**Hand-over after the plant visit: DC servo motor with tachometer and resolver**

The customer runs several thousand machine tools and robot axes in its own plants and repairs them itself. It is keeping its DC amplifiers and controls, and needs 600 permanent-magnet DC servo motors a year to drive the axes.

**Duty**
- 12 N·m lasting, at standstill and feed speeds; 50 N·m for one second; 2,500 rpm in rapid moves.
- A belt pulley may pull 900 N at the middle of the shaft end.
- The axes have their own holding brakes.

**Amplifier and control**
- 160 V DC, 25 A lasting, 100 A for one second.
- Speed input scaled for 18.9 V per 1,000 rpm; resolver supply 7 V, 10 kHz. The enable circuit needs a contact that opens on overheating.
- Existing cables end in MIL-DTL-5015 plugs: shell 18 with five contacts for power and earth, shell 16 with a special insert of ten for signals.

**Machine side**
- Register bore 130 mm, four M8 screws on a 165 mm circle, seat 160 mm square.
- Shaft end 24 x 50 mm with an 8 x 7 mm key. Pulley hubs seat on the shaft's shoulder, level with the mounting face.
- Some axes have oil at the flange.

**Room and mass**
- At most 370 mm behind the mounting face, and 200 x 200 mm across, sockets included but not the cable plugs.
- At most 25 kg, so that one fitter can lift it.

**Surroundings and upkeep**
- Oil mist, coolant splash and metal dust; 40 °C; IP44.
- With the guards off, a fitter can reach all round the motor. Wearing contacts must be changed there with hand tools, without losing the axis's position reference.

We have our own machining, grinding, sheet-metal, press and winding shops. Outside firms supply castings, forgings, extrusions, mouldings, rubber, heat treatment, coating and the usual catalogue parts.

# The design

The bolt circle sets the body before the torque does. The M8 screws sit 82.5 mm from the axis and an M8 washer needs 8 mm of radius, so a 140 mm barrel leaves 12.5 mm beside each screw. An aluminium barrel round a separate steel magnet ring is the obvious layout, but 5 mm of wall makes it 150 mm and leaves 7.5 mm, and the washer no longer seats. So the steel yoke is itself the outer wall. It stands between a front housing with the flange and a brush housing, and a cover closes the rear.

**Enough flux in 140 mm**

At 12 N·m and 25 A I need at least 0.48 N·m per ampere. At 2,500 rpm (262 rad/s) the motor's own voltage must stay under 160 V, which caps it near 0.6. I aim at 0.55: 12 / 0.55 = 22 A, and 262 x 0.55 = 144 V.

Six samarium-cobalt poles, 4.45 mm thick with a 0.75 mm air gap, should give about 0.70 T. One pole covers about 38.7 x 95 mm, so it carries 2.6 mWb. With 444 conductors in a wave winding, 6 x 444 x 0.0026 / (4π) = 0.55 N·m/A. Ferrite is the alternative. At about 0.4 T remanence against 0.85 T, the stack grows from 95 to some 200 mm and the motor to about 435 mm, past the 370 mm limit.

The yoke is S235 tube, turned, with six gaps broached between the magnet seats. At the corners of a gap 7.5 mm of steel is left, or 780 mm² with the spigots, and half a pole's flux gives 1.3 mWb / 780 mm² = 1.7 T. That is as thin as I want it. Stainless channels fill the gaps and wedge the magnets in, and six M5 tie studs run inside them, so the studs need no room outside the body. The peak torque needs only 50 / (6 x 0.15 x 0.068) = 820 N of clamp per stud. Half its yield gives 14.2 x 170 = 2.4 kN.

The armature has 190 stamped laminations with 37 slots, skewed by one slot pitch. Thirty-seven is not a multiple of six, so the teeth never all line up with the poles. At 600 motors that makes 114,000 sheets a year, which pays for a progressive die. Each of the two winding paths carries 11 A in 1.6 mm wire, or 5.5 A/mm².

**Getting the heat out**

At a stall the hot winding loses about 22² x 0.24 = 116 W and the brushes about 40 W. A fan would help, but it would draw oil mist and metal dust over the commutator. I keep the motor closed and let yoke, housings and flange carry the heat. My estimate is 90 °C on the housing and 150 °C in the winding, still to be tested. At 90 °C a fitter who opens the guards and reaches for the brushes can burn his hands, and a closed motor has to lose its heat through this surface. So a hot-surface sign, a triangle of 25 mm a side, is stuck on top of the brush housing between two brush caps. The service sheet tells him to let the motor cool first. How long is still to be measured in the same test, and the wait lengthens the stop for a brush change. A thermostat on the brush housing opens at 100 °C. It is too slow for a jammed axis, so the amplifier's I²t limit must guard the winding there. Whether the customer's amplifiers have one must be asked.

**Brushes a fitter can reach**

A wave winding runs on two brushes, but then one 6.5 x 13.5 mm carbon bears 22 A, or 25 A/cm². A carbon three times as wide would need a commutator some 27 mm longer. I fit six, one on each pole's centre line. Shared evenly, that is 7.3 A each, or 8 A/cm².

Each carbon slides in a broached brass sleeve with a phenolic holder moulded round it. The holder sits in a 16 x 23 mm slot that keeps the brush square to the bars. The slotted cap lies 6 mm under the barrel's surface, with a sponge disc beneath it as a seal. Two epoxy-coated copper links join alternate sleeves. The spring presses with 0.15 x (32 − 11.5) = 3.1 N when new and 1.9 N after 8 mm of wear. That is a wide fall, the price of a short cartridge; sparking with worn brushes must be tested.

**Shaft and bearings**

The C45 shaft runs in a 6206 at the front, clamped by a screwed retainer, and a 6204 at the rear, which floats on a wave washer. The bearing centres are 214 mm apart. The belt's 900 N acts 48 mm ahead of the front one, so that bearing carries 900 x 262 / 214 = 1.1 kN and the rear one 0.2 kN. With a 19.5 kN rating, (19.5 / 1.1)³ million turns is about 37,000 hours at top speed. Heat is the weaker point: the inner rings may reach 130 °C, so grease sets the interval. I specify FKM seals and polyurea grease.

Under the keyway I count only a 20 mm core: 50,000 / 1,571 = 32 N/mm² in torsion. With belt bending, 900 x 20 / 785 = 23 N/mm², and notches doubling both, I get 120 N/mm²; C45 lasts at some 250. The shaft seal's spring faces the machine's oil. The pilot is sunk 4 mm over 110 mm, so a pulley hub reaches the shaft's shoulder.

**Behind the rear bearing**

The axes have their own brakes, so I build none in. The tachometer is frameless and sits straight on a 12 mm shaft seat. The size 11 resolver stands behind it on a tubular mount. A rigid coupling would load its small bearings with whatever offset the pilots leave, so I use a helical beam coupling. At an estimated 0.09 mm and 80 N/mm that is 7 N. The worst stack of tolerances comes to 0.23 mm, close to the coupling's 0.25 mm.

The mount is clocked by a pin and has a window at each tachometer brush, so these are changed with the resolver left clamped.

The leads need a bay beside all this, out to 87 mm from the axis. With 5 mm of wall, a round cover would be some 184 mm across, and about 190 mm high with the sockets on a flat. That would still fit, but the bay is needed on one side only. An oval that stands out there is 175 mm wide and 173 mm high. Inside, two keyed plugs part the cover from the motor, so nothing is unsoldered.

**Making and building it**

Both housings and the cover are A356 sand castings, since 600 a year does not pay for steel dies. Drafts and fillets stay in the cast rooms of front housing and cover, and every seat is machined.

The bearing and armature go into the front housing first, then the studs. A fixture holds the armature between centres while the magnetised yoke and the brush housing come down over it, because the magnets would otherwise pull it aside. Nuts, brushes, tachometer, resolver and cover follow. For service, six caps give the main brushes, and four screws and two plugs free the cover.

**Against the brief**

- 12 N·m lasting: 22 A of the 25 A; temperature to be tested in 40 °C air.
- 50 N·m peak: not shown; 96 A of the 100 A rests on a guess at saturation. Under 0.50 N·m/A on test, the teeth must widen. With the winding hot, the supply holds this up to about 2,300 rpm only.
- 2,500 rpm: about 151 V of 160 V at rated current, on estimated flux; over 0.58 V·s/rad measured, the stack must shrink.
- Belt pull of 900 N: met; grease life to be tested.
- Amplifier, control and cable plugs: met, except that the ten-way insert must be matched to the customer's special one. The tachometer gives 18.9 V per 1,000 rpm, the resolver takes 7 V at 10 kHz, and the receptacles are shells 18 and 16.
- Machine side: met; pilot 130 mm, bolt circle 165 mm, shaft end 24 x 50 mm with an 8 x 7 mm key. The flange is 141 mm square on the 160 mm seat, with 6.5 mm of metal outside each hole. Oil there: open. The 30 mm seal's track, 29.8 mm, is under h11 and must grow.
- Length: met, 329.5 of 370 mm.
- Section: met, 175 x 173 mm of 200 x 200 with dust caps on.
- Mass: 21 kg estimated, under 25; to be weighed.
- IP44: every joint has a seal but the four cover screws, whose holes are closed only by their countersunk heads. These need sealant, then a test.
- Upkeep in place: met for the main brushes. One tachometer brush lies behind the plug bracket's leads, and the bracket may have to come off first.
- Position reference: met for the main brushes, which don't touch the resolver. The tachometer job unplugs it; the control's turn count must be checked.

design.py (build123d, millimetres) builds the pieces and their assembly, and ends with product, the parts list, where each made piece names the folder of its shop programs. Its other words: bodies: what moves as one, the first standing still; joins: how the copies of a body hold; joints: a tree, each at 0 in the pose drawn; cables: drawn only; order: each copy with the way it comes from, and how far; show: about six seconds of the product at work; stands: false if it is held, hung or bolted down; mounted: what a wall, door or bench holds; part_of: the larger machine; in_place: wound, tied or threaded where it sits; yearly: how many are made in a year; spec: the ratings, loads, sizes and flows of such a product; drives: what moves each axis; tolerances: datums, sizes and fits that matter, by piece. Part 1 of 4:

FILE: design.py
import functools
import math

from build123d import *


# Round pieces are built along their own z. In the motor that z is the product's x, their x is its y, and their y is up.
# A station is a distance behind the flange's mounting face; angles run from the far side over the top.

# ---- Ratings: 0.55 N m per ampere; the rated torque is the one that lasts at a stall and at feed speeds
RATED_NM, PEAK_NM, TOP_RPM, VOLTS = 12, 50, 2500, 160

# ---- Body
BODY_D = 140
FRONT_L, YOKE_L, HEAD_L = 83, 97.5, 50  # the three sections; the first includes the flange
REGISTER_D, REGISTER_L, SPIGOT_L = 133, 6, 5.5  # the yoke's spigots enter both housings
PILOT_PLAY = 0.05
EDGE, SEAM, BREAK = 0.5, 0.2, 0.3  # usual chamfer, the one beside a seam, and the break of other edges that a hand meets
POLES = 6  # brushes lie on the poles' centre lines, tie studs between the poles
STUD_R, STUD_START, STUD_SIZE, STUD_L, STUD_IN, STUD_THREAD_L = 58.5, 30, 5, 180, 10, 16
PIN_R, PIN_HOLE_L = 62.5, 5.5  # one spring pin clocks each housing to the yoke
O_RING_BORE, O_RING_CORD = 130, 1.5
O_GROOVE_D, O_GROOVE_W, O_GROOVE_AT = 130.7, 2, 1.5  # from the shoulder
TAPS = {2.5: (0.45, 2.05), 3: (0.5, 2.5), 4: (0.7, 3.3), 5: (0.8, 4.2), 8: (1.25, 6.8)}  # pitch, tap drill
CLEAR = {3: 3.4, 4: 4.5, 5: 5.5}
SQUEEZED, SPONGE_SQUEEZED = 0.8, 0.7  # solid and sponge rubber are drawn down to these shares of their thickness
THICK_CORD, THICK_GLAND, THICK_GROOVE_W = 2, 1.55, 2.7  # the O-rings of cover and rear bearing, and the room that each has

FLANGE_SIDE, FLANGE_T, FLANGE_CORNER, FLANGE_BLEND = 141, 15, 15, 0.8
FLANGE_CIRCLE, FLANGE_HOLE = 165, 9
FLANGE_SHELTER = 12  # this far from the middle of each side, the flange's rear edge runs into the blend and needs no break
PILOT_D, PILOT_L = 130, 3.5
HUB_ROOM_D, HUB_ROOM_L = 110, 4  # sunk into the pilot, so that a pulley's hub seats on the shaft's shoulder
FRONT_ROOM_D, FRONT_FLOOR, CAST_DRAFT, CAST_FILLET = 118.5, 15, 1.5, 3
RIB_W, RIB_TIP_R = 12, 53.8  # six ribs take the tie studs
STUD_TAP_L, STUD_DRILL_L = 11.5, 14
FRONT_HUB_D = 86
SEAL_AT, SEAL_STOP_D = 2.5, 44  # the seal's spring faces the driven machine's oil
FRONT_BEARING = dict(bore=30, outside=62, width=16, inner=40.2, outer=53.5, ball=9.5)  # 6206
FRONT_BEARING_AT, FRONT_RELIEF_D, FRONT_RELIEF_L = 15, 55, 3.5
RETAINER_T, RETAINER_GAP, RETAINER_SCREW_R, RETAINER_SCREW_L = 4, 0.2, 37.5, 12  # the hub ends short of the outer ring, so the retainer clamps it

# ---- Yoke and magnets
ARMATURE_D, AIR_GAP, MAGNET_T = 107, 0.75, 4.5
SEAT_D = ARMATURE_D + 2 * (AIR_GAP + MAGNET_T)
GLUE_LINE, MAGNET_STOP = 0.05, 1.5  # one magnet a pole, north and south in turn; a step in the bore stops them
GAP_W, GAP_R = 18, 61.8  # relieved gaps between the raised seats
SPACER_T, SPACER_R, SPACER_PLAY, SPACER_L = 0.8, 54.4, 0.1, 108  # a channel in each gap places the magnets and wedges them in like the stones of an arch

# ---- Nameplate, and the hot-surface sign on the brush housing
PLATE_W, PLATE_ARC, PLATE_T, PLATE_CORNER = 36, 55, 0.5, 5
PLATE_AT, RIVET_ANGLE, RIVET_HOLE, RIVET_DRILL_L = 161, 25, 1.8, 5
SIGN_SIDE, SIGN_T, SIGN_CORNER, SIGN_AT = 25, 0.2, 1.5, 205  # on top, between two brush caps

# ---- Armature
SLOTS, SHEETS, SHEET_T = 37, 190, 0.5
SLOT_PITCH = 360 / SLOTS
STACK_AT, STACK_L, SKEW = 78, SHEETS * SHEET_T, SLOT_PITCH
CORE_D, TOOTH_W = 32, 3.9
SLOT_FLOOR_R, SLOT_TOP_R, SLOT_NECK_R, SLOT_MOUTH = 35, 51.7, 52.6, 2.2
END_PLATE_T, END_PLATE_D, END_PLATE_EASE = 1.5, 102, 0.15
END_RING_D, END_RING_T, END_RING_HUB, END_RING_L = 66, 4, 44, 12
LINER_T, VARNISH, LINER_OUT = 0.2, 0.05, 3
WEDGE_T = 0.8
WEDGE_R = SLOT_TOP_R - WEDGE_T - VARNISH
COIL_SPAN = 6  # slots
COIL_LAYERS = ((SLOT_FLOOR_R + 0.4, 44.2), (44.4, WEDGE_R - LINER_T))  # lower and upper coil side
COIL_OUT, COIL_KNEE, COIL_NOSE, COIL_SPREAD = 4, 17, 20.5, 1.8  # beyond the stack: straight, slanting, turning
BAND_T, BAND_W = 1, 12
BARS, COMMUTATOR_D, COMMUTATOR_AT, COMMUTATOR_L = 74, 65, 194.5, 30.5
RISER_D, RISER_L, BAR_ROOT_D, UNDERCUT_W, UNDERCUT_L = 80, 3, 54, 0.7, 1
COMMUTATOR_BUSH_D = 38  # the hub is moulded on a steel bush, which grows as the shaft does and stays tight when hot
NEUTRAL = SKEW / 2  # a skewed coil's axis is that of the stack's middle; a bar lies on it, so that the brushes commutate on neutral in both senses

# ---- Shaft: IEC 60072 end 24 x 50 with a DIN 6885 key
SHAFT_END_D, SHAFT_END_L = 24, 50
SHAFT_KEY = dict(width=8, height=7, length=40, sunk=4, grip=0.03, band=[-0.021, 0.015], at=-SHAFT_END_L / 2)  # a tight seat, P9
COMMUTATOR_KEY = dict(width=4, height=4, length=20, sunk=2.5, grip=0.03, band=[-0.012, 0.018], at=213)  # clocks the bars to the slots
KEY_ANGLE, KEY_CHAMFER, KEY_TOP_PLAY = 90, 0.2, 0.3  # keys and flats lie in one line
END_TAP, END_TAP_L, END_DRILL_L, END_CENTRE_D = 8, 19, 25, 12
COLLAR_D, COMMUTATOR_BORE, REAR_SHOULDER_D, NECK_D, TACH_BORE, STUB_D = 38, 28, 26, 16, 12, 6
KNURL_GRIP, COMMUTATOR_GRIP, BEARING_GRIP, SLIP_PLAY = 0.08, 0.03, 0.01, 0.02
SEAL_TRACK_D = 29.8  # under the bearing's bore, so that the inner ring passes without scoring it
SEAL_NOSE_D, SEAL_NOSE_L = 27.3, 3  # leads the seal's lip onto its track
SHAFT_GROOVE_W, RELIEF_W, RELIEF_DEPTH = 1.6, 2, 0.3
STUB_L, FLAT_DEPTH, FLAT_L = 7.5, 0.5, 6.5  # tachometer and coupling have a flat for their set screws

# ---- Brush housing, from its front rim
BRUSH_AT, RECESS_D, RECESS_R = 34, 27, 52  # the recess's floor
HOLDER_SLOT_W, HOLDER_SLOT_L, HOLDER_SLOT_CORNER = 16, 23, 5.5  # it holds each brush square to the bars
WINDING_ROOM_D, WINDING_ROOM_END, BRUSH_ROOM_D, BRUSH_ROOM_END = 109, 17.5, 93, 48.8
COVER_SPIGOT_D, COVER_GROOVE_AT, HEAD_BACK = 132, 52.4, 57.5
REAR_HUB_D, REAR_HUB_END, TACH_PILOT_D, TACH_PILOT_L, SHAFT_HOLE_D = 66, 69.5, 48, 1.5, 18
REAR_BEARING = dict(bore=20, outside=47, width=14, inner=28.6, outer=40.5, ball=7.9)  # 6204
TACH_RELIEF_D = 42  # sunk into the pilot, clear of the tachometer's winding
REAR_BEARING_IN, BEARING_GROOVE_AT = 49.5, 52.5  # an O-ring keeps the floating outer ring from creeping round
HOLDER_SCREW_R, HOLDER_SCREW_L = (BRUSH_ROOM_D / 2 + RECESS_R) / 2, 12
GROMMET_R, GROMMET_ANGLE, GROMMET_POCKET_D = 45, 150, 16
GROMMET_HOLE, GROMMET_WALL, GROMMET_BORE, GROMMET_FLANGE_D, GROMMET_LIP_D = 10, 3, 7, 14, 11.2
EARTH_R, EARTH_ANGLE, THERMOSTAT_R, MOUNT_PIN_R = 55, 200, 55, 36
M3_TAP_L, M3_DRILL_L, M4_TAP_L, M4_DRILL_L, M5_TAP_L, M5_DRILL_L = 6.5, 8, 9, 11.5, 9.5, 12

# ---- Brush cartridge, from the floor of its recess outward. Bare live metal has 5 of creepage and 3 of air to the housing
HOLDER_L, HOLDER_COLLAR_D, HOLDER_COLLAR_T, HOLDER_PLAY, HOLDER_DRAFT = 9.8, 26, 2, 0.2, 0.6  # the play is filled with epoxy
SKIRT_W, SKIRT_L, SKIRT_CORNER = 14.4, 19, 3  # covers the sleeve's foot, all but its lug
SLEEVE_D, SLEEVE_PITCH, SLEEVE_TOP, SLEEVE_FOOT = 18, 1, 7.85, 17.5  # M18 x 1 at the top
FOOT_D, FOOT_W, FOOT_LUG, FOOT_HEEL, BRUSH_PLAY = 21.5, 9.6, 10.2, 8, 0.1  # only the lug reaches a link
DISC_D, DISC_T = 24, 2  # closed-cell silicone sponge, which yields to 10 N: the cap's 0.5 N m clamps the contact plate
CAP_D, CAP_TOP, CAP_FLAT_D, CAP_FALL = 22, 12, 12, 1.6
CAP_RELIEF_D, CAP_RELIEF_W = 18.2, 1.5  # run-out of the cap's thread
CAP_RIBS, CAP_RIB_DEPTH, CAP_SLOT = 48, 0.3, (10.5, 1.4, 1.6)
CAP_SLOT_TURNS = (20, 100, 168, 178, 135, 50)  # where each cap comes tight
LINK_R, LINK_W, LINK_T, LINK_EYE_D, LINK_SCREW_L = 38.5, 4, 2, 6.6, 5
ACCESS_D, ACCESS_SEAT_D, ACCESS_SEAT_L, ACCESS_RELIEF_D, ACCESS_RELIEF_L = 7, 10, 1.5, 14, 3  # the way to each rear link screw
PLUG_GRIP, PLUG_L = 0.2, 6.5  # a rubber plug closes it; the feedback mount stands on its flange
LINK_TAG_ANGLE, LINK_TAG_D, LINK_TAG_HOLE = 26, 6, 2.8
CARRIER_T, CARRIER_BORE, CARRIER_PLAY, CARRIER_LEAD_W = 2.5, 66, 0.6, 4  # holds the rear link in its place, off the floor

# ---- Feedback
TACH_D, TACH_RING_BORE, TACH_RING_L, TACH_SCREW_R, TACH_SCREW_ANGLE = 62, 45, 14, 27.5, 45
TACH_BRUSH_RING_L, TACH_LIP_D, TACH_LIP_AT, TACH_BRUSH_W, TACH_CAP_D = 7, 38, 2.5, 3, 5
TACH_POST_D, TACH_POST_L, TACH_POST_ANGLES = 2, 1.5, (190, 197)
TACH_ARMATURE = ((40, 1.5), (44, 10.5), (40, 12), (28, 18.5), (20, 23.5))  # diameter and end: coils, core, coils, commutator, collar
TACH_SET_AT, TACH_SET_ANGLES = 21, (KEY_ANGLE, KEY_ANGLE + 90)
MOUNT_D, MOUNT_L, WINDOW_W, WINDOW_L, WINDOW_AT, WINDOW_CORNER = 74, 53, 26, 24, 35, 6
WINDOW_ANGLES, NOTCH_L = (0, 90, 180, 270), 7  # a window for each tachometer brush; any of the notches clocks the mount
FEEDBACK_D, FEEDBACK_T, FEEDBACK_SPIGOT_L, FEEDBACK_SCREW_R, FEEDBACK_START, FEEDBACK_SCREW_L = 94, 5, 2, 41.5, 105, 65
RESOLVER_D, RESOLVER_L, RESOLVER_PILOT_D, RESOLVER_PILOT_L = 27, 25.4, 25.4, 1.6  # size 11 servo mount
RESOLVER_FLANGE_T, RESOLVER_GROOVE_D, RESOLVER_GROOVE_W, RESOLVER_SHAFT_D, RESOLVER_SHAFT_L = 2.4, 24.6, 1.6, 3, 10
RESOLVER_FLAT_DEPTH = 0.3
CLAMP_R, CLAMP_D, CLAMP_T, CLAMP_START, CLAMP_HEEL = 17, 9, 3.8, 30, 2
COUPLING_D, COUPLING_L, COUPLING_SET_IN = 15, 16, 2.8
COUPLING_HUB_L, COUPLING_RELIEF_D = 5.5, 7
COUPLING_TURNS, COUPLING_PITCH, COUPLING_CUT_W = 4, 1.1, 0.3  # the helical beam takes the pilots' offset and spares the resolver's bearings

# ---- Rear cover, from its rim: an oval that stands out toward the near side and holds the wiring
COVER_R, COVER_OFFSET, COVER_L, COVER_DRAFT = 74.3, 25, 98.5, 1
COVER_FRONT_FILLET, COVER_REAR_FILLET = 4, 8
RIM_D, RIM_PROUD, RIM_L = 152, 0.7, 8
COVER_WALL, COVER_END_T, MOUTH_PLAY = 5, 6, 0.2
PAD_TOP, PAD_NEAR, PAD_FAR, PAD_L, PAD_CORNER = 74.5, -83.5, 5, 47, 2
PAD_T, PAD_TAP_L, PAD_DRILL_L = 9.5, 5.5, 6.5  # the screws' holes are blind
FEED_WALL = 11  # the wall behind the pad thickens to this at the closed end, so that a riser there feeds the pad
PAD_MEETS_OVAL, PAD_MEETS_RIM = -42, -18  # here the pad's rear and front edges run out, and their break ends
RECEPTACLE_AT = 21
COVER_GAP, MOUTH_LEAD_L, MOUTH_LEAD_ANGLE = 0.5, 1.2, 30  # the mouth slides over an O-ring, so the pillars' length does not change the seal
PILLAR_R, PILLAR_START, BOSS_D, BOSS_DRAFT, COVER_SCREW_L, SUNK_HEAD_D = 55, 45, 13, 5, 20, 11.2  # four pillars carry the cover and earth it

# ---- Receptacles: MIL-DTL-5015 box mount MS3102
POWER_CONTACT_R, POWER_CONTACT_ANGLES = 6.5, (54, 126, 342, 198, 270)  # two plus, two minus, earth
SIGNAL_ROW_PITCH, SIGNAL_HALF_PITCH = 3.8, 2.2  # rows of 3, 4 and 3
POWER_CONTACTS = [(POWER_CONTACT_R * math.cos(math.radians(a)), POWER_CONTACT_R * math.sin(math.radians(a))) for a in POWER_CONTACT_ANGLES]
SIGNAL_CONTACTS = [(SIGNAL_ROW_PITCH * row, SIGNAL_HALF_PITCH * step) for row, step in ((1, 2), (1, 0), (0, 3), (1, -2), (0, 1), (0, -1), (-1, 2), (0, -3), (-1, 0), (-1, -2))]
MOTOR_SHELL = dict(y=-16, flange=34.9, pitch=27, thread=28.6, front=18, rear=25.4, hole=26, cap=34.5, pin=2.4, contacts=POWER_CONTACTS)
RESOLVER_SHELL = dict(y=-63.5, flange=32.5, pitch=24.6, thread=25.4, front=15.5, rear=22.2, hole=23, cap=32, pin=1.4, contacts=SIGNAL_CONTACTS)
SHELL_FLANGE_T, SHELL_REAR_L, SHELL_WALL, SHELL_HOLE, GASKET_OVER, SHELL_GASKET_T = 3, 10, 1.6, 3.1, 0.6, 1
CONTACT_CUP_END, CONTACT_TIP, EARTH_TIP, EARTH_TAB_W, EARTH_TAB_T = -16, 13, 15, 3, 0.8  # the earth makes first and breaks last
DUST_CAP_WALL, DUST_CAP_DEPTH = 1, 11.5

# ---- Wiring
POWER_WIRE_D, TWIN_WIRE_D, SIGNAL_WIRE_D, RESOLVER_WIRE_D = 3.2, 2.4, 1.3, 1  # PTFE wire of 3.3, 1.5, 0.35 and 0.15 mm2
BUNDLE_D, TIE_W, TIE_T, TIE_HEAD = 3.2, 2.5, 1, (3.6, 5, 4.7)
THERMOSTAT_TIE_AT, RESOLVER_TIE_AT = 271, 288

# ---- Two keyed plugs part the cover from the motor; their sockets snap into a bracket on the feedback plate
BRACKET_T, BRACKET_INNER_R, BRACKET_OUTER_R, BRACKET_FROM, BRACKET_TO, BRACKET_CORNER, BRACKET_SCREW_ANGLES = 1.5, 36, 64.5, 140.5, 214.5, 2, (160, 200)
POWER_PLUG = dict(r=54.5, angle=162, high=11.5, wide=31, rows=1, ways=3, pitch=10, pin=3.6, barrel=5.4, front=20, nose=13, rear=10)
SIGNAL_PLUG = dict(r=54, angle=201, high=8.5, wide=18, rows=2, ways=5, pitch=3, pin=0.8, barrel=2, front=13.5, nose=12, rear=8.5)
SOCKET_WALL, SOCKET_RIM, SOCKET_FLANGE, SOCKET_PLAY, SOCKET_KEY, LATCH_W, BARB = 1.2, 5, 1, 0.1, 1, 4, 0.5

# ---- Stations
AXIS_Z = RIM_D / 2
HEAD_AT = FRONT_L + YOKE_L
BACK_AT = HEAD_AT + HEAD_BACK
BRUSH_STATION = HEAD_AT + BRUSH_AT
REAR_BEARING_AT = HEAD_AT + REAR_BEARING_IN
TACH_AT = HEAD_AT + REAR_HUB_END
TACH_HUB_AT = TACH_AT + TACH_PILOT_L + 1
STUB_AT = TACH_HUB_AT + TACH_ARMATURE[-1][1] + EDGE
COUPLING_AT = STUB_AT + EDGE
FEEDBACK_AT = BACK_AT + MOUNT_L
RESOLVER_AT = FEEDBACK_AT + FEEDBACK_T
COVER_AT = HEAD_AT + HEAD_L + COVER_GAP
COLLAR_END = STACK_AT - END_PLATE_T - END_RING_L
SHELL_SEAT = SQUEEZED * SHELL_GASKET_T  # over the pad

# ---- Catalogue parts
CARBON_BRUSH_A = 6.5  # thickness of the carbon, round the commutator
CARBON_BRUSH_B = 13.5  # width of the carbon, along the commutator
CARBON_BRUSH_C = 16  # length of the carbon
CARBON_BRUSH_LENGTH = 28.1  # length fitted, when new
CARBON_BRUSH_SPRING = 11.5  # room for the pressed spring
CARBON_BRUSH_FREE = 32  # its free length: at 0.15 N/mm it presses with 3.1 N (35 kPa) when new, and 1.9 N (21 kPa) after the full 8 of wear
CARBON_BRUSH_WIRE = 0.45  # spring wire, stainless
CARBON_BRUSH_COIL = 5.55  # mean diameter of the coil
CARBON_BRUSH_TURNS = 14  # working turns
CARBON_BRUSH_CAP = 1.5  # the cap is this much wider than the carbon, both ways
CARBON_BRUSH_CAP_T = 0.6  # cap thickness
CARBON_BRUSH_LEAD = 1.6  # lead diameter
CARBON_BRUSH_COMM = COMMUTATOR_D / 2  # the hollow in the carbon, bedded in
SHAFT_SEAL_D = SEAL_TRACK_D  # the lip of a seal for 30, as it lies on its track
SHAFT_SEAL_OD = 47  # outer diameter, of the housing's bore
SHAFT_SEAL_W = 7  # width
SHAFT_SEAL_DUST = 0  # dust lips: 0 for type A, 1 for type AS
WAVE_WASHER_OD = 46.6  # outer diameter
WAVE_WASHER_ID = 39.2  # inner diameter
WAVE_WASHER_T = 0.6  # sheet thickness
WAVE_WASHER_HIGH = 2.2  # working height, as drawn
EXTERNAL_CIRCLIP_T = 1.5  # ring thickness
EXTERNAL_CIRCLIP_LUG = 5  # height of the lugs, across the ring
EXTERNAL_CIRCLIP_B = 3.5  # ring's width opposite the gap
EXTERNAL_CIRCLIP_HOLE = 2  # plier holes
EXTERNAL_CIRCLIP_WIDE = 4  # width of a lug, along the ring
EXTERNAL_CIRCLIP_GROOVE = 28.6  # groove diameter
EXTERNAL_CIRCLIP_GAP = 4.2  # gap between the lugs, fitted
SHIM_RING_D = 30  # inside diameter, the shaft's nominal size
SHIM_RING_OUTER = 42  # outside diameter
SHIM_RING_T = 1  # thickness, chosen at assembly to leave the inner ring no end play
BIMETAL_THERMOSTAT_CAP = 17  # cap's brim
BIMETAL_THERMOSTAT_CAP_H = 4.5  # top of the cap's collar
BIMETAL_THERMOSTAT_BODY = 15  # body diameter
BIMETAL_THERMOSTAT_BODY_H = 11  # top of the body
BIMETAL_THERMOSTAT_TOP = 20  # top of the tabs
BIMETAL_THERMOSTAT_TAB = 6.3  # tab width
BIMETAL_THERMOSTAT_TAB_T = 0.8  # tab thickness
BIMETAL_THERMOSTAT_PITCH = 24  # between the screws
BIMETAL_THERMOSTAT_HOLE = 3.4  # screw hole
BIMETAL_THERMOSTAT_LONG = 32  # length over the bracket
RING_TERMINAL_BARE_HOLE = 4.3  # hole in the palm
RING_TERMINAL_BARE_B = 8  # palm width
RING_TERMINAL_BARE_T = 1.7  # palm thickness
RING_TERMINAL_BARE_L = 19  # length overall
RING_TERMINAL_BARE_TUBE = 4.8  # tube diameter
RING_TERMINAL_BARE_INNER = 3.1  # tube bore
RING_TERMINAL_BARE_BARREL = 7  # tube length for the crimp
SPRING_WASHER_OD = 7.6  # outer diameter, greatest
SPRING_WASHER_S = 0.9  # thickness, pressed flat
SPRING_WASHER_B = 1.5  # width of the section
HEXAGON_STANDOFF_MALE_M = 5  # both threads, major diameter
HEXAGON_STANDOFF_MALE_PITCH = 0.8  # thread pitch
HEXAGON_STANDOFF_MALE_L = 80  # length of the hexagon, the height that it gives
HEXAGON_STANDOFF_MALE_STUD = 8  # stud length
HEXAGON_STANDOFF_MALE_AF = 8  # width across flats
HEXAGON_STANDOFF_MALE_DEPTH = 10  # female thread depth
SPRING_PIN_D = 3  # nominal diameter: that of the drilled hole
SPRING_PIN_L = 10  # length
SPRING_PIN_WALL = 0.6  # wall thickness
SPRING_PIN_CHAMFER = 0.6  # length of the tapered ends
SPRING_PIN_SLOT = 0.36  # slot width, fitted
GROOVED_PIN_D = 1.6  # shank and drilled hole
GROOVED_PIN_L = 4  # length under the head
GROOVED_PIN_OVER = 1.7  # diameter over the ridges beside the grooves, before it is driven
GROOVED_PIN_DK = 2.8  # head diameter
GROOVED_PIN_K = 1  # head height
GROOVED_PIN_C = 0.48  # length of the tapered tip

UP = (Align.CENTER, Align.CENTER, Align.MIN)
DOWN = (Align.CENTER, Align.CENTER, Align.MAX)
FLIP = Rot(180, 0, 0)


def polar(radius, angle):
    return radius * math.cos(math.radians(angle)), radius * math.sin(math.radians(angle))


def circle_of(radius, count, start=0):
    return [polar(radius, start + 360 * k / count) for k in range(count)]


def slope(angle):
    return math.tan(math.radians(angle))


def radial(angle, radius, z):
    """A place on a barrel: its z points outward and its y along the barrel."""
    return Location(Plane(origin=(*polar(radius, angle), z), x_dir=(*polar(1, angle + 90), 0), z_dir=(*polar(1, angle), 0)))


def half_section(*corners):
    """The sketch to revolve, from corners (diameter, z)."""
    with BuildSketch(Plane.XZ) as section:
        with BuildLine():
            Polyline(*[(d / 2, z) for d, z in corners], close=True)
        make_face()
    return section.sketch


@functools.cache
def tapped_hole(size, thread_l, drill_l):
    """Cuts a blind thread down from z = 0, with the tap drill's hole beyond it."""
    core = TAPS[size][1]
    with BuildPart() as hole:
        revolve(half_section((0, 0), (size, 0), (size, -thread_l), (core, -thread_l), (core, -drill_l), (0, -drill_l - core / 2 * slope(20))), Axis.Z)
    return hole.part


def edge_break(path, z=0):
    """Cuts the break of an edge that lies at height z along a path, with the metal below it and on its right."""
    path = Pos(0, 0, z) * path
    with BuildPart() as wedge:
        with BuildSketch(Plane(origin=path @ 0, x_dir=(path % 0).cross(Axis.Z.direction), z_dir=-(path % 0))):
            Polygon((-BREAK / 2, -1.5 * BREAK), (1.5 * BREAK, BREAK / 2), (-BREAK / 2, BREAK / 2), align=None)
        sweep(path=path)
    return wedge.part


# ---------------------------------------------------------------- Stator

FRONT_BEARING_END = FRONT_BEARING_AT + FRONT_BEARING["width"]
FRONT_HUB_END = FRONT_BEARING_END - RETAINER_GAP
FRONT_SEAT = FRONT_L - REGISTER_L
RETAINER_SCREWS = circle_of(RETAINER_SCREW_R, 4, 45)
STUDS = circle_of(STUD_R, POLES, STUD_START)
SEAL_END = SEAL_AT + SHAFT_SEAL_W
LEAD_IN_D, LEAD_IN_L = 0.8, 1.1  # 20 degrees, for O-rings and the shaft seal
FRONT_OUTSIDE = [(BODY_D - 4 * SEAM, FRONT_L), (BODY_D, FRONT_L - 2 * SEAM), (BODY_D, FLANGE_T)]
FRONT_REGISTER = [(REGISTER_D + LEAD_IN_D, FRONT_L), (REGISTER_D, FRONT_L - LEAD_IN_L), (REGISTER_D, FRONT_SEAT)]
FRONT_BORE_D = FRONT_BEARING["outside"] - BEARING_GRIP
FRONT_BORE = [(FRONT_BORE_D + 4 * EDGE, FRONT_HUB_END), (FRONT_BORE_D, FRONT_HUB_END - 2 * EDGE), (FRONT_BORE_D, FRONT_BEARING_AT),
              (FRONT_RELIEF_D, FRONT_BEARING_AT), (FRONT_RELIEF_D, FRONT_BEARING_AT - FRONT_RELIEF_L), (SEAL_STOP_D, FRONT_BEARING_AT - FRONT_RELIEF_L)]
HUB_ROOM_END = HUB_ROOM_L - PILOT_L
SEAL_BORE = [(HUB_ROOM_D + 2 * EDGE, -PILOT_L), (HUB_ROOM_D, EDGE - PILOT_L), (HUB_ROOM_D, HUB_ROOM_END),
             (SHAFT_SEAL_OD + LEAD_IN_D, HUB_ROOM_END), (SHAFT_SEAL_OD, HUB_ROOM_END + LEAD_IN_L), (SHAFT_SEAL_OD, SEAL_END), (SEAL_STOP_D, SEAL_END)]
FRONT_PILOT = [(PILOT_D - 2 * EDGE, -PILOT_L), (PILOT_D, EDGE - PILOT_L), (PILOT_D, 0)]


def front_room_outline(z):
    """The cast room's section at height z: a circle less six ribs, all drafted."""
    lean = (FRONT_SEAT - z) * slope(CAST_DRAFT)
    with BuildSketch(Plane.XY.offset(z)) as outline:
        Circle(FRONT_ROOM_D / 2 - lean)
        with PolarLocations(RIB_TIP_R + RIB_W, POLES, STUD_START):
            SlotCenterToCenter(RIB_W, RIB_W + 2 * lean, mode=Mode.SUBTRACT)
        fillet([v for v in outline.vertices() if math.hypot(v.X, v.Y) > FRONT_ROOM_D / 2 - lean - 0.01 and abs(v.Y) > 1], CAST_FILLET + lean / 2)
    return outline.sketch


@functools.cache
def front_room(top=FRONT_L, hub_end=FRONT_HUB_END):
    """The room for the front winding overhang, round the bearing hub."""
    root = FRONT_HUB_D + 2 * (FRONT_HUB_END - FRONT_FLOOR) * slope(CAST_DRAFT)
    with BuildPart() as room:
        loft([front_room_outline(FRONT_FLOOR), front_room_outline(top)], ruled=True)
        with Locations((0, 0, FRONT_FLOOR)):
            Cone(root / 2, root / 2 - (hub_end - FRONT_FLOOR) * slope(CAST_DRAFT), hub_end - FRONT_FLOOR, align=UP, mode=Mode.SUBTRACT)
        fillet(room.faces().sort_by(Axis.Z)[0].edges(), CAST_FILLET)
    return room.part


def flange_corner(out=0):
    """The flange's outline round one corner, clockwise, or a line so far outside it."""
    side = FLANGE_SIDE / 2 + out
    with BuildLine() as corner:
        FilletPolyline((FLANGE_SHELTER, side), (side, side), (side, FLANGE_SHELTER), radius=FLANGE_CORNER + out)
    return corner.wire()


def make_front_housing():
    with BuildPart() as housing:
        with BuildSketch(Plane.XZ) as section:
            with BuildLine():
                Polyline((0, 0), (0, FRONT_L), *[(d / 2, z) for d, z in FRONT_OUTSIDE], (FLANGE_SIDE, FLANGE_T), (FLANGE_SIDE, 0), close=True)
            make_face()
            fillet(section.vertices().sort_by_distance((BODY_D / 2, FLANGE_T))[0], FLANGE_BLEND)
        revolve(axis=Axis.Z)
        with BuildSketch():
            RectangleRounded(FLANGE_SIDE, FLANGE_SIDE, FLANGE_CORNER)
            with PolarLocations(FLANGE_CIRCLE / 2, 4, 45):
                Circle(FLANGE_HOLE / 2, mode=Mode.SUBTRACT)
        extrude(amount=FRONT_L, mode=Mode.INTERSECT)
        chamfer(housing.faces().sort_by(Axis.Z)[0].edges(), EDGE)
        with PolarLocations(0, 4):
            add(edge_break(flange_corner(), FLANGE_T), mode=Mode.SUBTRACT)
        with Locations((0, 0, FLANGE_T)), PolarLocations(FLANGE_CIRCLE / 2, 4, 45):
            Cone(FLANGE_HOLE / 2, FLANGE_HOLE / 2 + BREAK, BREAK, align=DOWN, mode=Mode.SUBTRACT)
        revolve(half_section((0, -PILOT_L), *FRONT_PILOT, (0, 0)), Axis.Z)
        add(front_room(), mode=Mode.SUBTRACT)
        revolve(half_section((0, FRONT_L), *FRONT_REGISTER, (0, FRONT_SEAT)), Axis.Z, mode=Mode.SUBTRACT)
        revolve(half_section((0, FRONT_HUB_END), *FRONT_BORE, *SEAL_BORE[::-1], (0, -PILOT_L)), Axis.Z, mode=Mode.SUBTRACT)
        with Locations(*[(*p, FRONT_HUB_END) for p in RETAINER_SCREWS]):
            add(tapped_hole(4, M4_TAP_L, M4_DRILL_L), mode=Mode.SUBTRACT)
        with Locations((0, 0, FRONT_SEAT)):
            with PolarLocations(STUD_R, POLES, STUD_START):
                add(tapped_hole(5, STUD_TAP_L, STUD_DRILL_L), mode=Mode.SUBTRACT)
            with Locations((PIN_R, 0)):
                Cylinder(SPRING_PIN_D / 2, PIN_HOLE_L, align=DOWN, mode=Mode.SUBTRACT)
    return housing.part


def make_bearing_retainer():
    with BuildPart() as retainer:
        with BuildSketch():
            Circle(FRONT_HUB_D / 2)
            Circle(FRONT_RELIEF_D / 2, mode=Mode.SUBTRACT)
            with Locations(*RETAINER_SCREWS):
                Circle(CLEAR[4] / 2, mode=Mode.SUBTRACT)
        extrude(amount=RETAINER_T)
    return retainer.part


SPIGOT_D = REGISTER_D - PILOT_PLAY
YOKE_END = [(SPIGOT_D - LEAD_IN_D, SPIGOT_L), (SPIGOT_D, SPIGOT_L - LEAD_IN_L), (SPIGOT_D, 0), (BODY_D - 2 * SEAM, 0), (BODY_D, -SEAM)]  # outward from a shoulder
STOP_D, STOP_AT = SEAT_D - 2 * MAGNET_STOP, STACK_AT + STACK_L - FRONT_L
YOKE_BORE = [(SEAT_D + 2 * EDGE, -SPIGOT_L), (SEAT_D, EDGE - SPIGOT_L), (SEAT_D, STOP_AT), (STOP_D, STOP_AT), (STOP_D, YOKE_L + SPIGOT_L - EDGE), (STOP_D + 2 * EDGE, YOKE_L + SPIGOT_L)]
PIN_SLIP_D = SPRING_PIN_D + 0.2


def make_yoke():
    with BuildPart() as yoke:
        revolve(half_section(*[(d, -z) for d, z in YOKE_END], *[(d, YOKE_L + z) for d, z in YOKE_END[::-1]], *YOKE_BORE[::-1]), Axis.Z)
        for z in (-O_GROOVE_AT - O_GROOVE_W, YOKE_L + O_GROOVE_AT):
            revolve(half_section((O_GROOVE_D, z), (BODY_D, z), (BODY_D, z + O_GROOVE_W), (O_GROOVE_D, z + O_GROOVE_W)), Axis.Z, mode=Mode.SUBTRACT)
        with BuildSketch(Plane.XY.offset(-SPIGOT_L)):
            with PolarLocations(0, POLES, STUD_START):
                Rectangle(GAP_R, GAP_W, align=(Align.MIN, Align.CENTER))
        extrude(amount=YOKE_L + 2 * SPIGOT_L, mode=Mode.SUBTRACT)
        with Locations(Pos(PIN_R, 0, -SPIGOT_L) * FLIP, Pos(PIN_R, 0, YOKE_L + SPIGOT_L)):
            Cylinder(PIN_SLIP_D / 2, PIN_HOLE_L, align=DOWN, mode=Mode.SUBTRACT)
        with Locations(*[radial(90 + side * RIVET_ANGLE, BODY_D / 2, PLATE_AT - FRONT_L) for side in (-1, 1)]):
            Hole(GROOVED_PIN_D / 2, RIVET_DRILL_L)
    return yoke.part


STUD_END = [(0.8 * STUD_SIZE - 0.2, 0), (STUD_SIZE, 0.1 * STUD_SIZE + 0.1)]  # chamfered to below the thread's root


def make_tie_stud():
    with BuildPart() as stud:  # threaded at both ends
        revolve(half_section((0, 0), *STUD_END, *[(d, STUD_L - z) for d, z in STUD_END[::-1]], (0, STUD_L)), Axis.Z)
    return stud.part


def make_magnet():
    inner, outer = SEAT_D - 2 * MAGNET_T, SEAT_D - 2 * GLUE_LINE
    section = half_section((inner, 0), (outer - 2 * EDGE, 0), (outer, EDGE), (outer, STACK_L - EDGE), (outer - 2 * EDGE, STACK_L), (inner, STACK_L))
    with BuildPart() as magnet:
        revolve(section.rotate(Axis.Z, -STUD_START), Axis.Z, 360 / POLES)
        with BuildSketch():  # its edges are flush with the walls of the gaps
            with PolarLocations(0, POLES, STUD_START):
                Rectangle(GAP_R, GAP_W, align=(Align.MIN, Align.CENTER))
        extrude(amount=STACK_L, mode=Mode.SUBTRACT)
    return magnet.part


SPACER_W, SPACER_H = GAP_W - 2 * SPACER_PLAY, GAP_R - SPACER_R - SPACER_PLAY


def make_pole_spacer():
    with BuildPart() as spacer:  # its back faces the armature; a tie stud runs between its legs
        with BuildSketch():
            with Locations((SPACER_H, 0)):
                RectangleRounded(2 * SPACER_H, SPACER_W, 2 * SPACER_T)
                RectangleRounded(2 * (SPACER_H - SPACER_T), SPACER_W - 2 * SPACER_T, SPACER_T, mode=Mode.SUBTRACT)
                Rectangle(SPACER_H, SPACER_W, align=(Align.MIN, Align.CENTER), mode=Mode.SUBTRACT)
        extrude(amount=SPACER_L)
    return spacer.part


def make_nameplate():
    with BuildPart() as plate:
        with BuildSketch(Plane.XZ.rotated((0, 0, 90 - PLATE_ARC / 2))):
            with Locations((BODY_D / 2 + PLATE_T / 2, 0)):
                Rectangle(PLATE_T, PLATE_W)
        revolve(axis=Axis.Z, revolution_arc=PLATE_ARC)
        fillet([e for e in plate.edges() if e.length < 2 * PLATE_T], PLATE_CORNER)
        with Locations(*[radial(90 + side * RIVET_ANGLE, BODY_D / 2, 0) for side in (-1, 1)]):
            Hole(RIVET_HOLE / 2, 2 * PLATE_T)
    return plate.part


def make_hot_surface_sign():
    with BuildPart() as sign:  # a printed triangle, drawn plain
        revolve(ring(BODY_D, BODY_D + 2 * SIGN_T, -SIGN_SIDE, SIGN_SIDE), Axis.Z)
        with BuildSketch(Plane(radial(90, 0, 0))) as outline:
            Polygon(*circle_of(SIGN_SIDE / math.sqrt(3), 3, -90), align=None)
            fillet(outline.vertices(), SIGN_CORNER)
        extrude(amount=BODY_D, mode=Mode.INTERSECT)
    return sign.part


# ---------------------------------------------------------------- Armature

SHIM_AT = FRONT_BEARING_AT - SHIM_RING_T
SHAFT_GROOVE_AT = SHIM_AT - EXTERNAL_CIRCLIP_T  # the circlip bears on this wall
SHAFT_GROOVE_END = SHAFT_GROOVE_AT + SHAFT_GROOVE_W
FRONT_SEAT_D, REAR_SEAT_D = FRONT_BEARING["bore"] + BEARING_GRIP, REAR_BEARING["bore"] + BEARING_GRIP
REAR_SEAT_END = REAR_BEARING_AT + REAR_BEARING["width"] + 1
# Steps (diameter, station where it begins), from each end in to the collar
SHAFT_FRONT = [(SHAFT_END_D, -SHAFT_END_L), (SEAL_TRACK_D, 0), (FRONT_SEAT_D, SHAFT_GROOVE_END), (COLLAR_D, FRONT_BEARING_END)]
SHAFT_REAR = [(STUB_D - SLIP_PLAY, STUB_AT + STUB_L), (TACH_BORE - SLIP_PLAY, STUB_AT), (NECK_D, TACH_HUB_AT), (REAR_SEAT_D, REAR_SEAT_END), (REAR_SHOULDER_D, REAR_BEARING_AT),
              (COMMUTATOR_BORE + COMMUTATOR_GRIP, COMMUTATOR_AT + COMMUTATOR_L), (CORE_D + KNURL_GRIP, COMMUTATOR_AT), (COLLAR_D, COLLAR_END)]
SHAFT_RELIEFS = [(FRONT_SEAT_D, FRONT_BEARING_END - RELIEF_W), (REAR_SEAT_D, REAR_BEARING_AT)]
KEYWAYS = [(SHAFT_END_D, SHAFT_KEY), (COMMUTATOR_BORE, COMMUTATOR_KEY)]
FLATS = [(d / 2 - FLAT_DEPTH, end) for d, end in SHAFT_REAR[:2]]  # height over the axis, and the station where it runs out


def stepped(steps, way):
    """Corners (diameter, z) of a row of shaft steps, each with its lead-in chamfer."""
    corners = []
    for (d, z), after in zip(steps, [*steps[1:], None]):
        nose, length = {SEAL_TRACK_D: (SEAL_NOSE_D, SEAL_NOSE_L), FRONT_SEAT_D: (SEAL_TRACK_D, EDGE)}.get(d, (d - 2 * EDGE, EDGE))
        corners += [(nose, z), (d, z + way * length)] + ([(d, after[1])] if after else [])
    return list(dict.fromkeys(corners))


def make_shaft():
    with BuildPart() as shaft:  # the core's seat has a straight knurl, drawn smooth
        revolve(half_section((0, -SHAFT_END_L), *stepped(SHAFT_FRONT, 1), *stepped(SHAFT_REAR, -1)[::-1], (0, STUB_AT + STUB_L)), Axis.Z)
        for d, z, width in [(EXTERNAL_CIRCLIP_GROOVE, SHAFT_GROOVE_AT, SHAFT_GROOVE_W), *[(d - 2 * RELIEF_DEPTH, z, RELIEF_W) for d, z in SHAFT_RELIEFS]]:
            revolve(half_section((d, z), (BODY_D, z), (BODY_D, z + width), (d, z + width)), Axis.Z, mode=Mode.SUBTRACT)
        for d, key in KEYWAYS:
            with BuildSketch(Plane(radial(KEY_ANGLE, d / 2 - key["sunk"], key["at"]))):
                SlotOverall(key["length"], key["width"] - key["grip"], rotation=90)
            extrude(amount=key["height"], mode=Mode.SUBTRACT)
        with Locations(*[radial(KEY_ANGLE, height, end - FLAT_L / 2) for height, end in FLATS]):
            Box(TACH_BORE, FLAT_L, 2 * FLAT_DEPTH, align=UP, mode=Mode.SUBTRACT)
        with Locations(Pos(0, 0, -SHAFT_END_L) * FLIP):
            add(tapped_hole(END_TAP, END_TAP_L, END_DRILL_L), mode=Mode.SUBTRACT)  # to draw a pulley on
            CounterSinkHole(END_TAP / 2, END_CENTRE_D / 2, END_TAP, 60)  # for the centre
    return shaft.part


def slot_half_width(r):
    """The teeth have parallel flanks, so the slot widens outward."""
    return r * slope(SLOT_PITCH / 2) - TOOTH_W / 2 / math.cos(math.radians(SLOT_PITCH / 2))


def both_sides(corners):
    return [(r, -w) for r, w in corners] + corners[::-1]


SLOT = both_sides([(SLOT_FLOOR_R, slot_half_width(SLOT_FLOOR_R)), (SLOT_TOP_R, slot_half_width(SLOT_TOP_R)), (SLOT_NECK_R, SLOT_MOUTH / 2), (ARMATURE_D / 2 + 1, SLOT_MOUTH / 2)])
END_PLATE_SLOT = both_sides([(r, slot_half_width(r) + END_PLATE_EASE) for r in (SLOT_FLOOR_R - END_PLATE_EASE, ARMATURE_D / 2)])


def make_lamination():
    with BuildPart() as sheet:
        with BuildSketch():
            Circle(ARMATURE_D / 2)
            Circle(CORE_D / 2, mode=Mode.SUBTRACT)
            with PolarLocations(0, SLOTS):
                Polygon(*SLOT, align=None, mode=Mode.SUBTRACT)
        extrude(amount=SHEET_T)
    return sheet.part


def make_end_insulator():
    with BuildPart() as plate:
        with BuildSketch():
            Circle(END_PLATE_D / 2)
            Circle(CORE_D / 2 + END_PLATE_EASE, mode=Mode.SUBTRACT)
            with PolarLocations(0, SLOTS):
                Polygon(*END_PLATE_SLOT, align=None, mode=Mode.SUBTRACT)
        extrude(amount=END_PLATE_T)
    return plate.part


END_RING_OUTSIDE = [(END_RING_HUB - 2 * EDGE, END_RING_L), (END_RING_HUB, END_RING_L - EDGE), (END_RING_HUB, END_RING_T), (END_RING_D - 2 * EDGE, END_RING_T), (END_RING_D, END_RING_T - EDGE), (END_RING_D, 0)]
END_RING_BORE = [(CORE_D + 2 * EDGE, END_RING_L), (CORE_D, END_RING_L - EDGE), (CORE_D, EDGE), (CORE_D + 2 * EDGE, 0)]


def make_end_ring():
    with BuildPart() as ring:  # clamps the stack
        revolve(half_section(*END_RING_OUTSIDE, *END_RING_BORE[::-1]), Axis.Z)
    return ring.part


def skew_at(z):
    return SKEW * z / STACK_L


def in_slot(corners, z, turn=0):
    """A section of what lies in a slot, z behind the front of the stack."""
    with BuildSketch(Plane.XY.offset(z).rotated((0, 0, skew_at(z) + turn))) as section:
        Polygon(*corners, align=None)
    return section.sketch


def along_slot(out):
    return [-out + (STACK_L + 2 * out) * k / 4 for k in range(5)]


def make_slot_liner():
    outer = [(r, slot_half_width(r) - VARNISH) for r in (WEDGE_R - VARNISH, SLOT_FLOOR_R + VARNISH)]
    inner = [(r, slot_half_width(r) - VARNISH - LINER_T) for r in (SLOT_FLOOR_R + VARNISH + LINER_T, WEDGE_R - VARNISH)]
    channel = outer + [(r, -w) for r, w in outer[::-1] + inner[::-1]] + inner
    with BuildPart() as liner:
        loft([in_slot(channel, z) for z in along_slot(LINER_OUT)], ruled=True)
    return liner.part


def make_slot_wedge():
    strip = both_sides([(r, slot_half_width(r) - VARNISH) for r in (WEDGE_R, WEDGE_R + WEDGE_T)])
    with BuildPart() as wedge:
        loft([in_slot(strip, z) for z in along_slot(LINER_OUT)], ruled=True)
    return wedge.part


def coil_side(inner, outer, spread=1):
    return both_sides([(r, (slot_half_width(r) - LINER_T - 2 * VARNISH) * spread) for r in (inner, outer)])


def unwound(out):
    """The turn that takes the skew out of a rear overhang and brings it back to the coil's axis."""
    return NEUTRAL - skew_at(STACK_L + out)


def make_coil():
    """Two coils of three turns, as one bundle: low in one slot, high in the sixth slot on."""
    bottom, top, steps = COIL_LAYERS[0][0], COIL_LAYERS[1][1], 6
    slant = [(COIL_OUT + (COIL_KNEE - COIL_OUT) * k / steps, k / steps) for k in range(1, steps + 1)]
    with BuildPart() as coil:
        for layer, side in zip(COIL_LAYERS, (-1, 1)):
            turn, wide = side * COIL_SPAN * SLOT_PITCH / 2, coil_side(*layer, COIL_SPREAD)
            loft([*[in_slot(wide, -out, turn * (1 - share)) for out, share in slant[::-1]], *[in_slot(coil_side(*layer), z, turn) for z in along_slot(COIL_OUT)],
                  *[in_slot(wide, STACK_L + out, turn * (1 - share) + unwound(out) * share) for out, share in slant]], ruled=True)
        nose = [(out, coil_side(bottom + draw_in / 3, top - draw_in, COIL_SPREAD)) for out, draw_in in ((COIL_KNEE, 0), ((COIL_KNEE + COIL_NOSE) / 2, 0.7), (COIL_NOSE, 3))]
        loft([in_slot(corners, -out) for out, corners in nose], ruled=True)  # the noses, where the wires change layer
        loft([in_slot(corners, STACK_L + out, unwound(out)) for out, corners in nose], ruled=True)
        ends = coil_side(bottom + 1.1, RISER_D / 2)  # each coil's two ends go to risers 25 bars apart, evenly about its axis; drawn as one tail
        loft([in_slot(ends, STACK_L + out, unwound(out)) for out in (COIL_NOSE, COMMUTATOR_AT - STACK_AT - STACK_L)], ruled=True)
    return coil.part


def ring(inner, outer, start, end):
    return half_section((inner, start), (outer, start), (outer, end), (inner, end))


def make_band():
    with BuildPart() as band:
        revolve(ring(2 * (WEDGE_R - VARNISH), 2 * (WEDGE_R + BAND_T), 0, BAND_W), Axis.Z)
    return band.part


def make_commutator_bars():
    """The bars and the mica that parts them, drawn as one solid."""
    with BuildPart() as bars:
        for d, length in ((COMMUTATOR_D, COMMUTATOR_L), (RISER_D, RISER_L)):
            with BuildSketch():
                Circle(d / 2)
                Circle(BAR_ROOT_D / 2, mode=Mode.SUBTRACT)
                with PolarLocations(d / 2, BARS, 180 / BARS):
                    Rectangle(2 * UNDERCUT_L, UNDERCUT_W, mode=Mode.SUBTRACT)  # the mica, undercut
            extrude(amount=length)
    return bars.part


def make_commutator_hub():
    with BuildPart() as hub:
        revolve(ring(COMMUTATOR_BUSH_D, BAR_ROOT_D, 0, COMMUTATOR_L), Axis.Z)
    return hub.part

def make_commutator_bush():
    with BuildPart() as bush:  # the knurl that anchors it in the hub is drawn smooth
        revolve(ring(COMMUTATOR_BORE, COMMUTATOR_BUSH_D, 0, COMMUTATOR_L), Axis.Z)
        chamfer(bush.edges().filter_by(GeomType.CIRCLE).sort_by(SortBy.RADIUS)[:2], EDGE)
        with Locations(radial(KEY_ANGLE, COMMUTATOR_BORE / 2 - COMMUTATOR_KEY["sunk"], COMMUTATOR_L / 2)):
            Box(COMMUTATOR_KEY["width"], COMMUTATOR_L, COMMUTATOR_KEY["height"] + KEY_TOP_PLAY, align=UP, mode=Mode.SUBTRACT)
    return bush.part


def make_bearing_inner(bore, outside, width, inner, outer, ball):
    with BuildPart() as race:
        revolve(ring(bore, inner, 0, width), Axis.Z)
        chamfer(race.edges().filter_by(GeomType.CIRCLE).sort_by(SortBy.RADIUS)[:2], 2 * EDGE)
        with Locations((0, 0, width / 2)):
            Torus((inner + outer) / 4, ball / 2 + SLIP_PLAY, mode=Mode.SUBTRACT)
    return race.part


def make_bearing_outer(bore, outside, width, inner, outer, ball):
    """The outer ring with its two seals and its row of balls, drawn as the ring that they sweep."""
    with BuildPart() as race:
        revolve(ring(outer, outside, 0, width), Axis.Z)
        chamfer(race.edges().filter_by(GeomType.CIRCLE).sort_by(SortBy.RADIUS)[-2:], 2 * EDGE)
        for z in (0.3, width - 1.5):
            revolve(ring(inner + 0.1, outer, z, z + 1.2), Axis.Z)
        with Locations((0, 0, width / 2)):
            Torus((inner + outer) / 4, ball / 2)
    return race.part


# ---------------------------------------------------------------- Brush gear

WASHER_SEAT = REAR_BEARING_IN + REAR_BEARING["width"] + WAVE_WASHER_HIGH
HEAD_END = REAR_HUB_END + TACH_PILOT_L
REAR_BORE_D = REAR_BEARING["outside"] + SLIP_PLAY  # the outer ring floats
HEAD_INSIDE = [(REGISTER_D + LEAD_IN_D, 0), (REGISTER_D, LEAD_IN_L), (REGISTER_D, REGISTER_L), (WINDING_ROOM_D, REGISTER_L), (WINDING_ROOM_D, WINDING_ROOM_END),
               (BRUSH_ROOM_D, WINDING_ROOM_END), (BRUSH_ROOM_D, BRUSH_ROOM_END), (REAR_BORE_D + 2 * EDGE, BRUSH_ROOM_END), (REAR_BORE_D, BRUSH_ROOM_END + EDGE),
               (REAR_BORE_D, WASHER_SEAT), (SHAFT_HOLE_D, WASHER_SEAT)]
HEAD_BARREL = [(BODY_D - 2 * SEAM, 0), (BODY_D, SEAM), (BODY_D, HEAD_L - BREAK)]
HEAD_REAR = [(TACH_PILOT_D - PILOT_PLAY - 2 * EDGE, HEAD_END), (TACH_PILOT_D - PILOT_PLAY, HEAD_END - EDGE), (TACH_PILOT_D - PILOT_PLAY, REAR_HUB_END),
             (REAR_HUB_D - PILOT_PLAY - 2 * EDGE, REAR_HUB_END), (REAR_HUB_D - PILOT_PLAY, REAR_HUB_END - EDGE), (REAR_HUB_D - PILOT_PLAY, HEAD_BACK),
             (COVER_SPIGOT_D - MOUTH_PLAY - 4 * EDGE, HEAD_BACK), (COVER_SPIGOT_D - MOUTH_PLAY, HEAD_BACK - 2 * EDGE), (COVER_SPIGOT_D - MOUTH_PLAY, HEAD_L),
             (BODY_D - 2 * BREAK, HEAD_L), HEAD_BARREL[-1]]
TACH_RELIEF = [(TACH_RELIEF_D, HEAD_END), (TACH_RELIEF_D, REAR_HUB_END)]
COVER_GROOVE_D, BEARING_GROOVE_D = COVER_SPIGOT_D - 2 * THICK_GLAND, REAR_BEARING["outside"] + 2 * THICK_GLAND
PILLARS = circle_of(PILLAR_R, 4, PILLAR_START)
FEEDBACK_SCREWS = circle_of(FEEDBACK_SCREW_R, 3, FEEDBACK_START)
TACH_SCREWS = circle_of(TACH_SCREW_R, 2, TACH_SCREW_ANGLE)
THERMOSTAT_SCREWS = [(THERMOSTAT_R, side * BIMETAL_THERMOSTAT_PITCH / 2) for side in (-1, 1)]
EARTH_SCREW, GROMMET = polar(EARTH_R, EARTH_ANGLE), polar(GROMMET_R, GROMMET_ANGLE)
BRUSH_ANGLES = [360 * k / POLES for k in range(POLES)]
PLUGS = [polar(LINK_R, a) for a in BRUSH_ANGLES[1::2]]
TAGS = [polar(GROMMET_R, a) for a in (BRUSH_ANGLES[2] + LINK_TAG_ANGLE, BRUSH_ANGLES[3] - LINK_TAG_ANGLE)]  # of the front and the rear link
MOUNT_PIN = polar(MOUNT_PIN_R, WINDOW_ANGLES[1])


def make_brush_housing():
    with BuildPart() as housing:
        revolve(half_section(*HEAD_INSIDE, (SHAFT_HOLE_D, REAR_HUB_END), *TACH_RELIEF[::-1], *HEAD_REAR, *HEAD_BARREL[1::-1]), Axis.Z)
        revolve(ring(COVER_GROOVE_D, BODY_D, COVER_GROOVE_AT, COVER_GROOVE_AT + THICK_GROOVE_W), Axis.Z, mode=Mode.SUBTRACT)
        revolve(ring(SHAFT_HOLE_D, BEARING_GROOVE_D, BEARING_GROOVE_AT, BEARING_GROOVE_AT + THICK_GROOVE_W), Axis.Z, mode=Mode.SUBTRACT)
        for place in [radial(a, RECESS_R, BRUSH_AT) for a in BRUSH_ANGLES]:
            with Locations(place):
                Cylinder(RECESS_D / 2, BODY_D / 2, align=UP, mode=Mode.SUBTRACT)
            with BuildSketch(Plane(place)):
                RectangleRounded(HOLDER_SLOT_W, HOLDER_SLOT_L, HOLDER_SLOT_CORNER)
            extrude(amount=-HOLDER_L, mode=Mode.SUBTRACT)
        barrel = housing.faces().sort_by(SortBy.AREA)[-1]
        chamfer([edge for edge in barrel.edges() if edge.geom_type == GeomType.BSPLINE], BREAK)  # the recesses' mouths
        with Locations((0, 0, HEAD_BACK)):
            with PolarLocations(STUD_R, POLES, STUD_START):
                Cylinder(CLEAR[5] / 2, HEAD_BACK, align=DOWN, mode=Mode.SUBTRACT)
            with PolarLocations(HOLDER_SCREW_R, POLES):
                Cylinder(3 / 2, HEAD_BACK - BRUSH_AT, align=DOWN, mode=Mode.SUBTRACT)
            with Locations(*PILLARS):
                add(tapped_hole(5, M5_TAP_L, M5_DRILL_L), mode=Mode.SUBTRACT)
            with Locations(*FEEDBACK_SCREWS):
                Hole(4 / 2, HEAD_BACK - BRUSH_ROOM_END)
            with Locations(*PLUGS):
                CounterBoreHole(ACCESS_D / 2, ACCESS_SEAT_D / 2, ACCESS_SEAT_L, HEAD_BACK - BRUSH_ROOM_END)
            with Locations(MOUNT_PIN):
                Cylinder(SPRING_PIN_D / 2, PIN_HOLE_L, align=DOWN, mode=Mode.SUBTRACT)
            with Locations(EARTH_SCREW):
                add(tapped_hole(4, M4_TAP_L, M4_DRILL_L), mode=Mode.SUBTRACT)
            with Locations(*THERMOSTAT_SCREWS):
                add(tapped_hole(3, M3_TAP_L, M3_DRILL_L), mode=Mode.SUBTRACT)
            with Locations(GROMMET):
                Hole(GROMMET_HOLE / 2, GROMMET_WALL)
        with Locations(*[(*p, BRUSH_ROOM_END) for p in PLUGS]):  # keeps the floor away from the link screws' heads
            Cylinder(ACCESS_RELIEF_D / 2, ACCESS_RELIEF_L, align=UP, mode=Mode.SUBTRACT)
        with Locations(*TAGS):  # the way for the motor leads
            Cylinder(GROMMET_POCKET_D / 2, HEAD_BACK - GROMMET_WALL, align=UP, mode=Mode.SUBTRACT)
        with Locations(*[(*p, REAR_HUB_END) for p in TACH_SCREWS]):
            add(tapped_hole(3, M3_TAP_L + 1, M3_DRILL_L + 1), mode=Mode.SUBTRACT)
        with Locations((PIN_R, 0, REGISTER_L)):
            Cylinder(SPRING_PIN_D / 2, PIN_HOLE_L, align=UP, mode=Mode.SUBTRACT)
    return housing.part


SLEEVE_OUTSIDE = [(SLEEVE_D - 1.2 * SLEEVE_PITCH, SLEEVE_TOP), (SLEEVE_D, SLEEVE_TOP - 0.6 * SLEEVE_PITCH), (SLEEVE_D, -HOLDER_L), (FOOT_D, -HOLDER_L), (FOOT_D, -SLEEVE_FOOT)]
GUIDE = (CARBON_BRUSH_A + BRUSH_PLAY, CARBON_BRUSH_B + BRUSH_PLAY)


@functools.cache
def sleeve_outside():
    """The holder is moulded round the flats, and is shut in between the threaded head and the lug."""
    with BuildPart() as sleeve:
        revolve(half_section((0, SLEEVE_TOP), *SLEEVE_OUTSIDE, (0, -SLEEVE_FOOT)), Axis.Z)
        with BuildSketch(Plane.XY.offset(-SLEEVE_FOOT)):
            Circle(FOOT_D)
            with Locations((0, -FOOT_HEEL)):
                Rectangle(FOOT_W, FOOT_HEEL + FOOT_LUG, align=(Align.CENTER, Align.MIN), mode=Mode.SUBTRACT)
        extrude(amount=SLEEVE_FOOT + HOLDER_COLLAR_T, mode=Mode.SUBTRACT)
    return sleeve.part


def make_brush_sleeve():
    with BuildPart() as sleeve:
        add(sleeve_outside())
        Box(*GUIDE, 2 * SLEEVE_FOOT, mode=Mode.SUBTRACT)
        with Locations(radial(90, FOOT_LUG, LINK_R - RECESS_R)):
            Cylinder(3 / 2, FOOT_LUG, align=DOWN, mode=Mode.SUBTRACT)
    return sleeve.part


def make_brush_holder():
    with BuildPart() as holder:
        Cone(HOLDER_COLLAR_D / 2 - HOLDER_COLLAR_T * slope(2), HOLDER_COLLAR_D / 2, HOLDER_COLLAR_T, align=UP)
        with BuildSketch():
            RectangleRounded(HOLDER_SLOT_W - HOLDER_PLAY, HOLDER_SLOT_L - HOLDER_PLAY, HOLDER_SLOT_CORNER - HOLDER_PLAY / 2)
        extrude(amount=-HOLDER_L, taper=HOLDER_DRAFT)
        with BuildSketch(Plane.XY.offset(-HOLDER_L)):
            RectangleRounded(SKIRT_W, SKIRT_L, SKIRT_CORNER)
        extrude(amount=HOLDER_L - SLEEVE_FOOT, taper=HOLDER_DRAFT)
        add(sleeve_outside(), mode=Mode.SUBTRACT)
    return holder.part


def make_sealing_disc():
    with BuildPart() as disc:
        with BuildSketch():
            Circle(DISC_D / 2)
            Circle(SLEEVE_D / 2, mode=Mode.SUBTRACT)
        extrude(amount=DISC_T)
    return disc.part


CAP_SEAT = HOLDER_COLLAR_T + SPONGE_SQUEEZED * DISC_T
CAP_H, CAP_THREAD_L = CAP_TOP - CAP_SEAT, SLEEVE_TOP + CARBON_BRUSH_CAP_T - CAP_SEAT
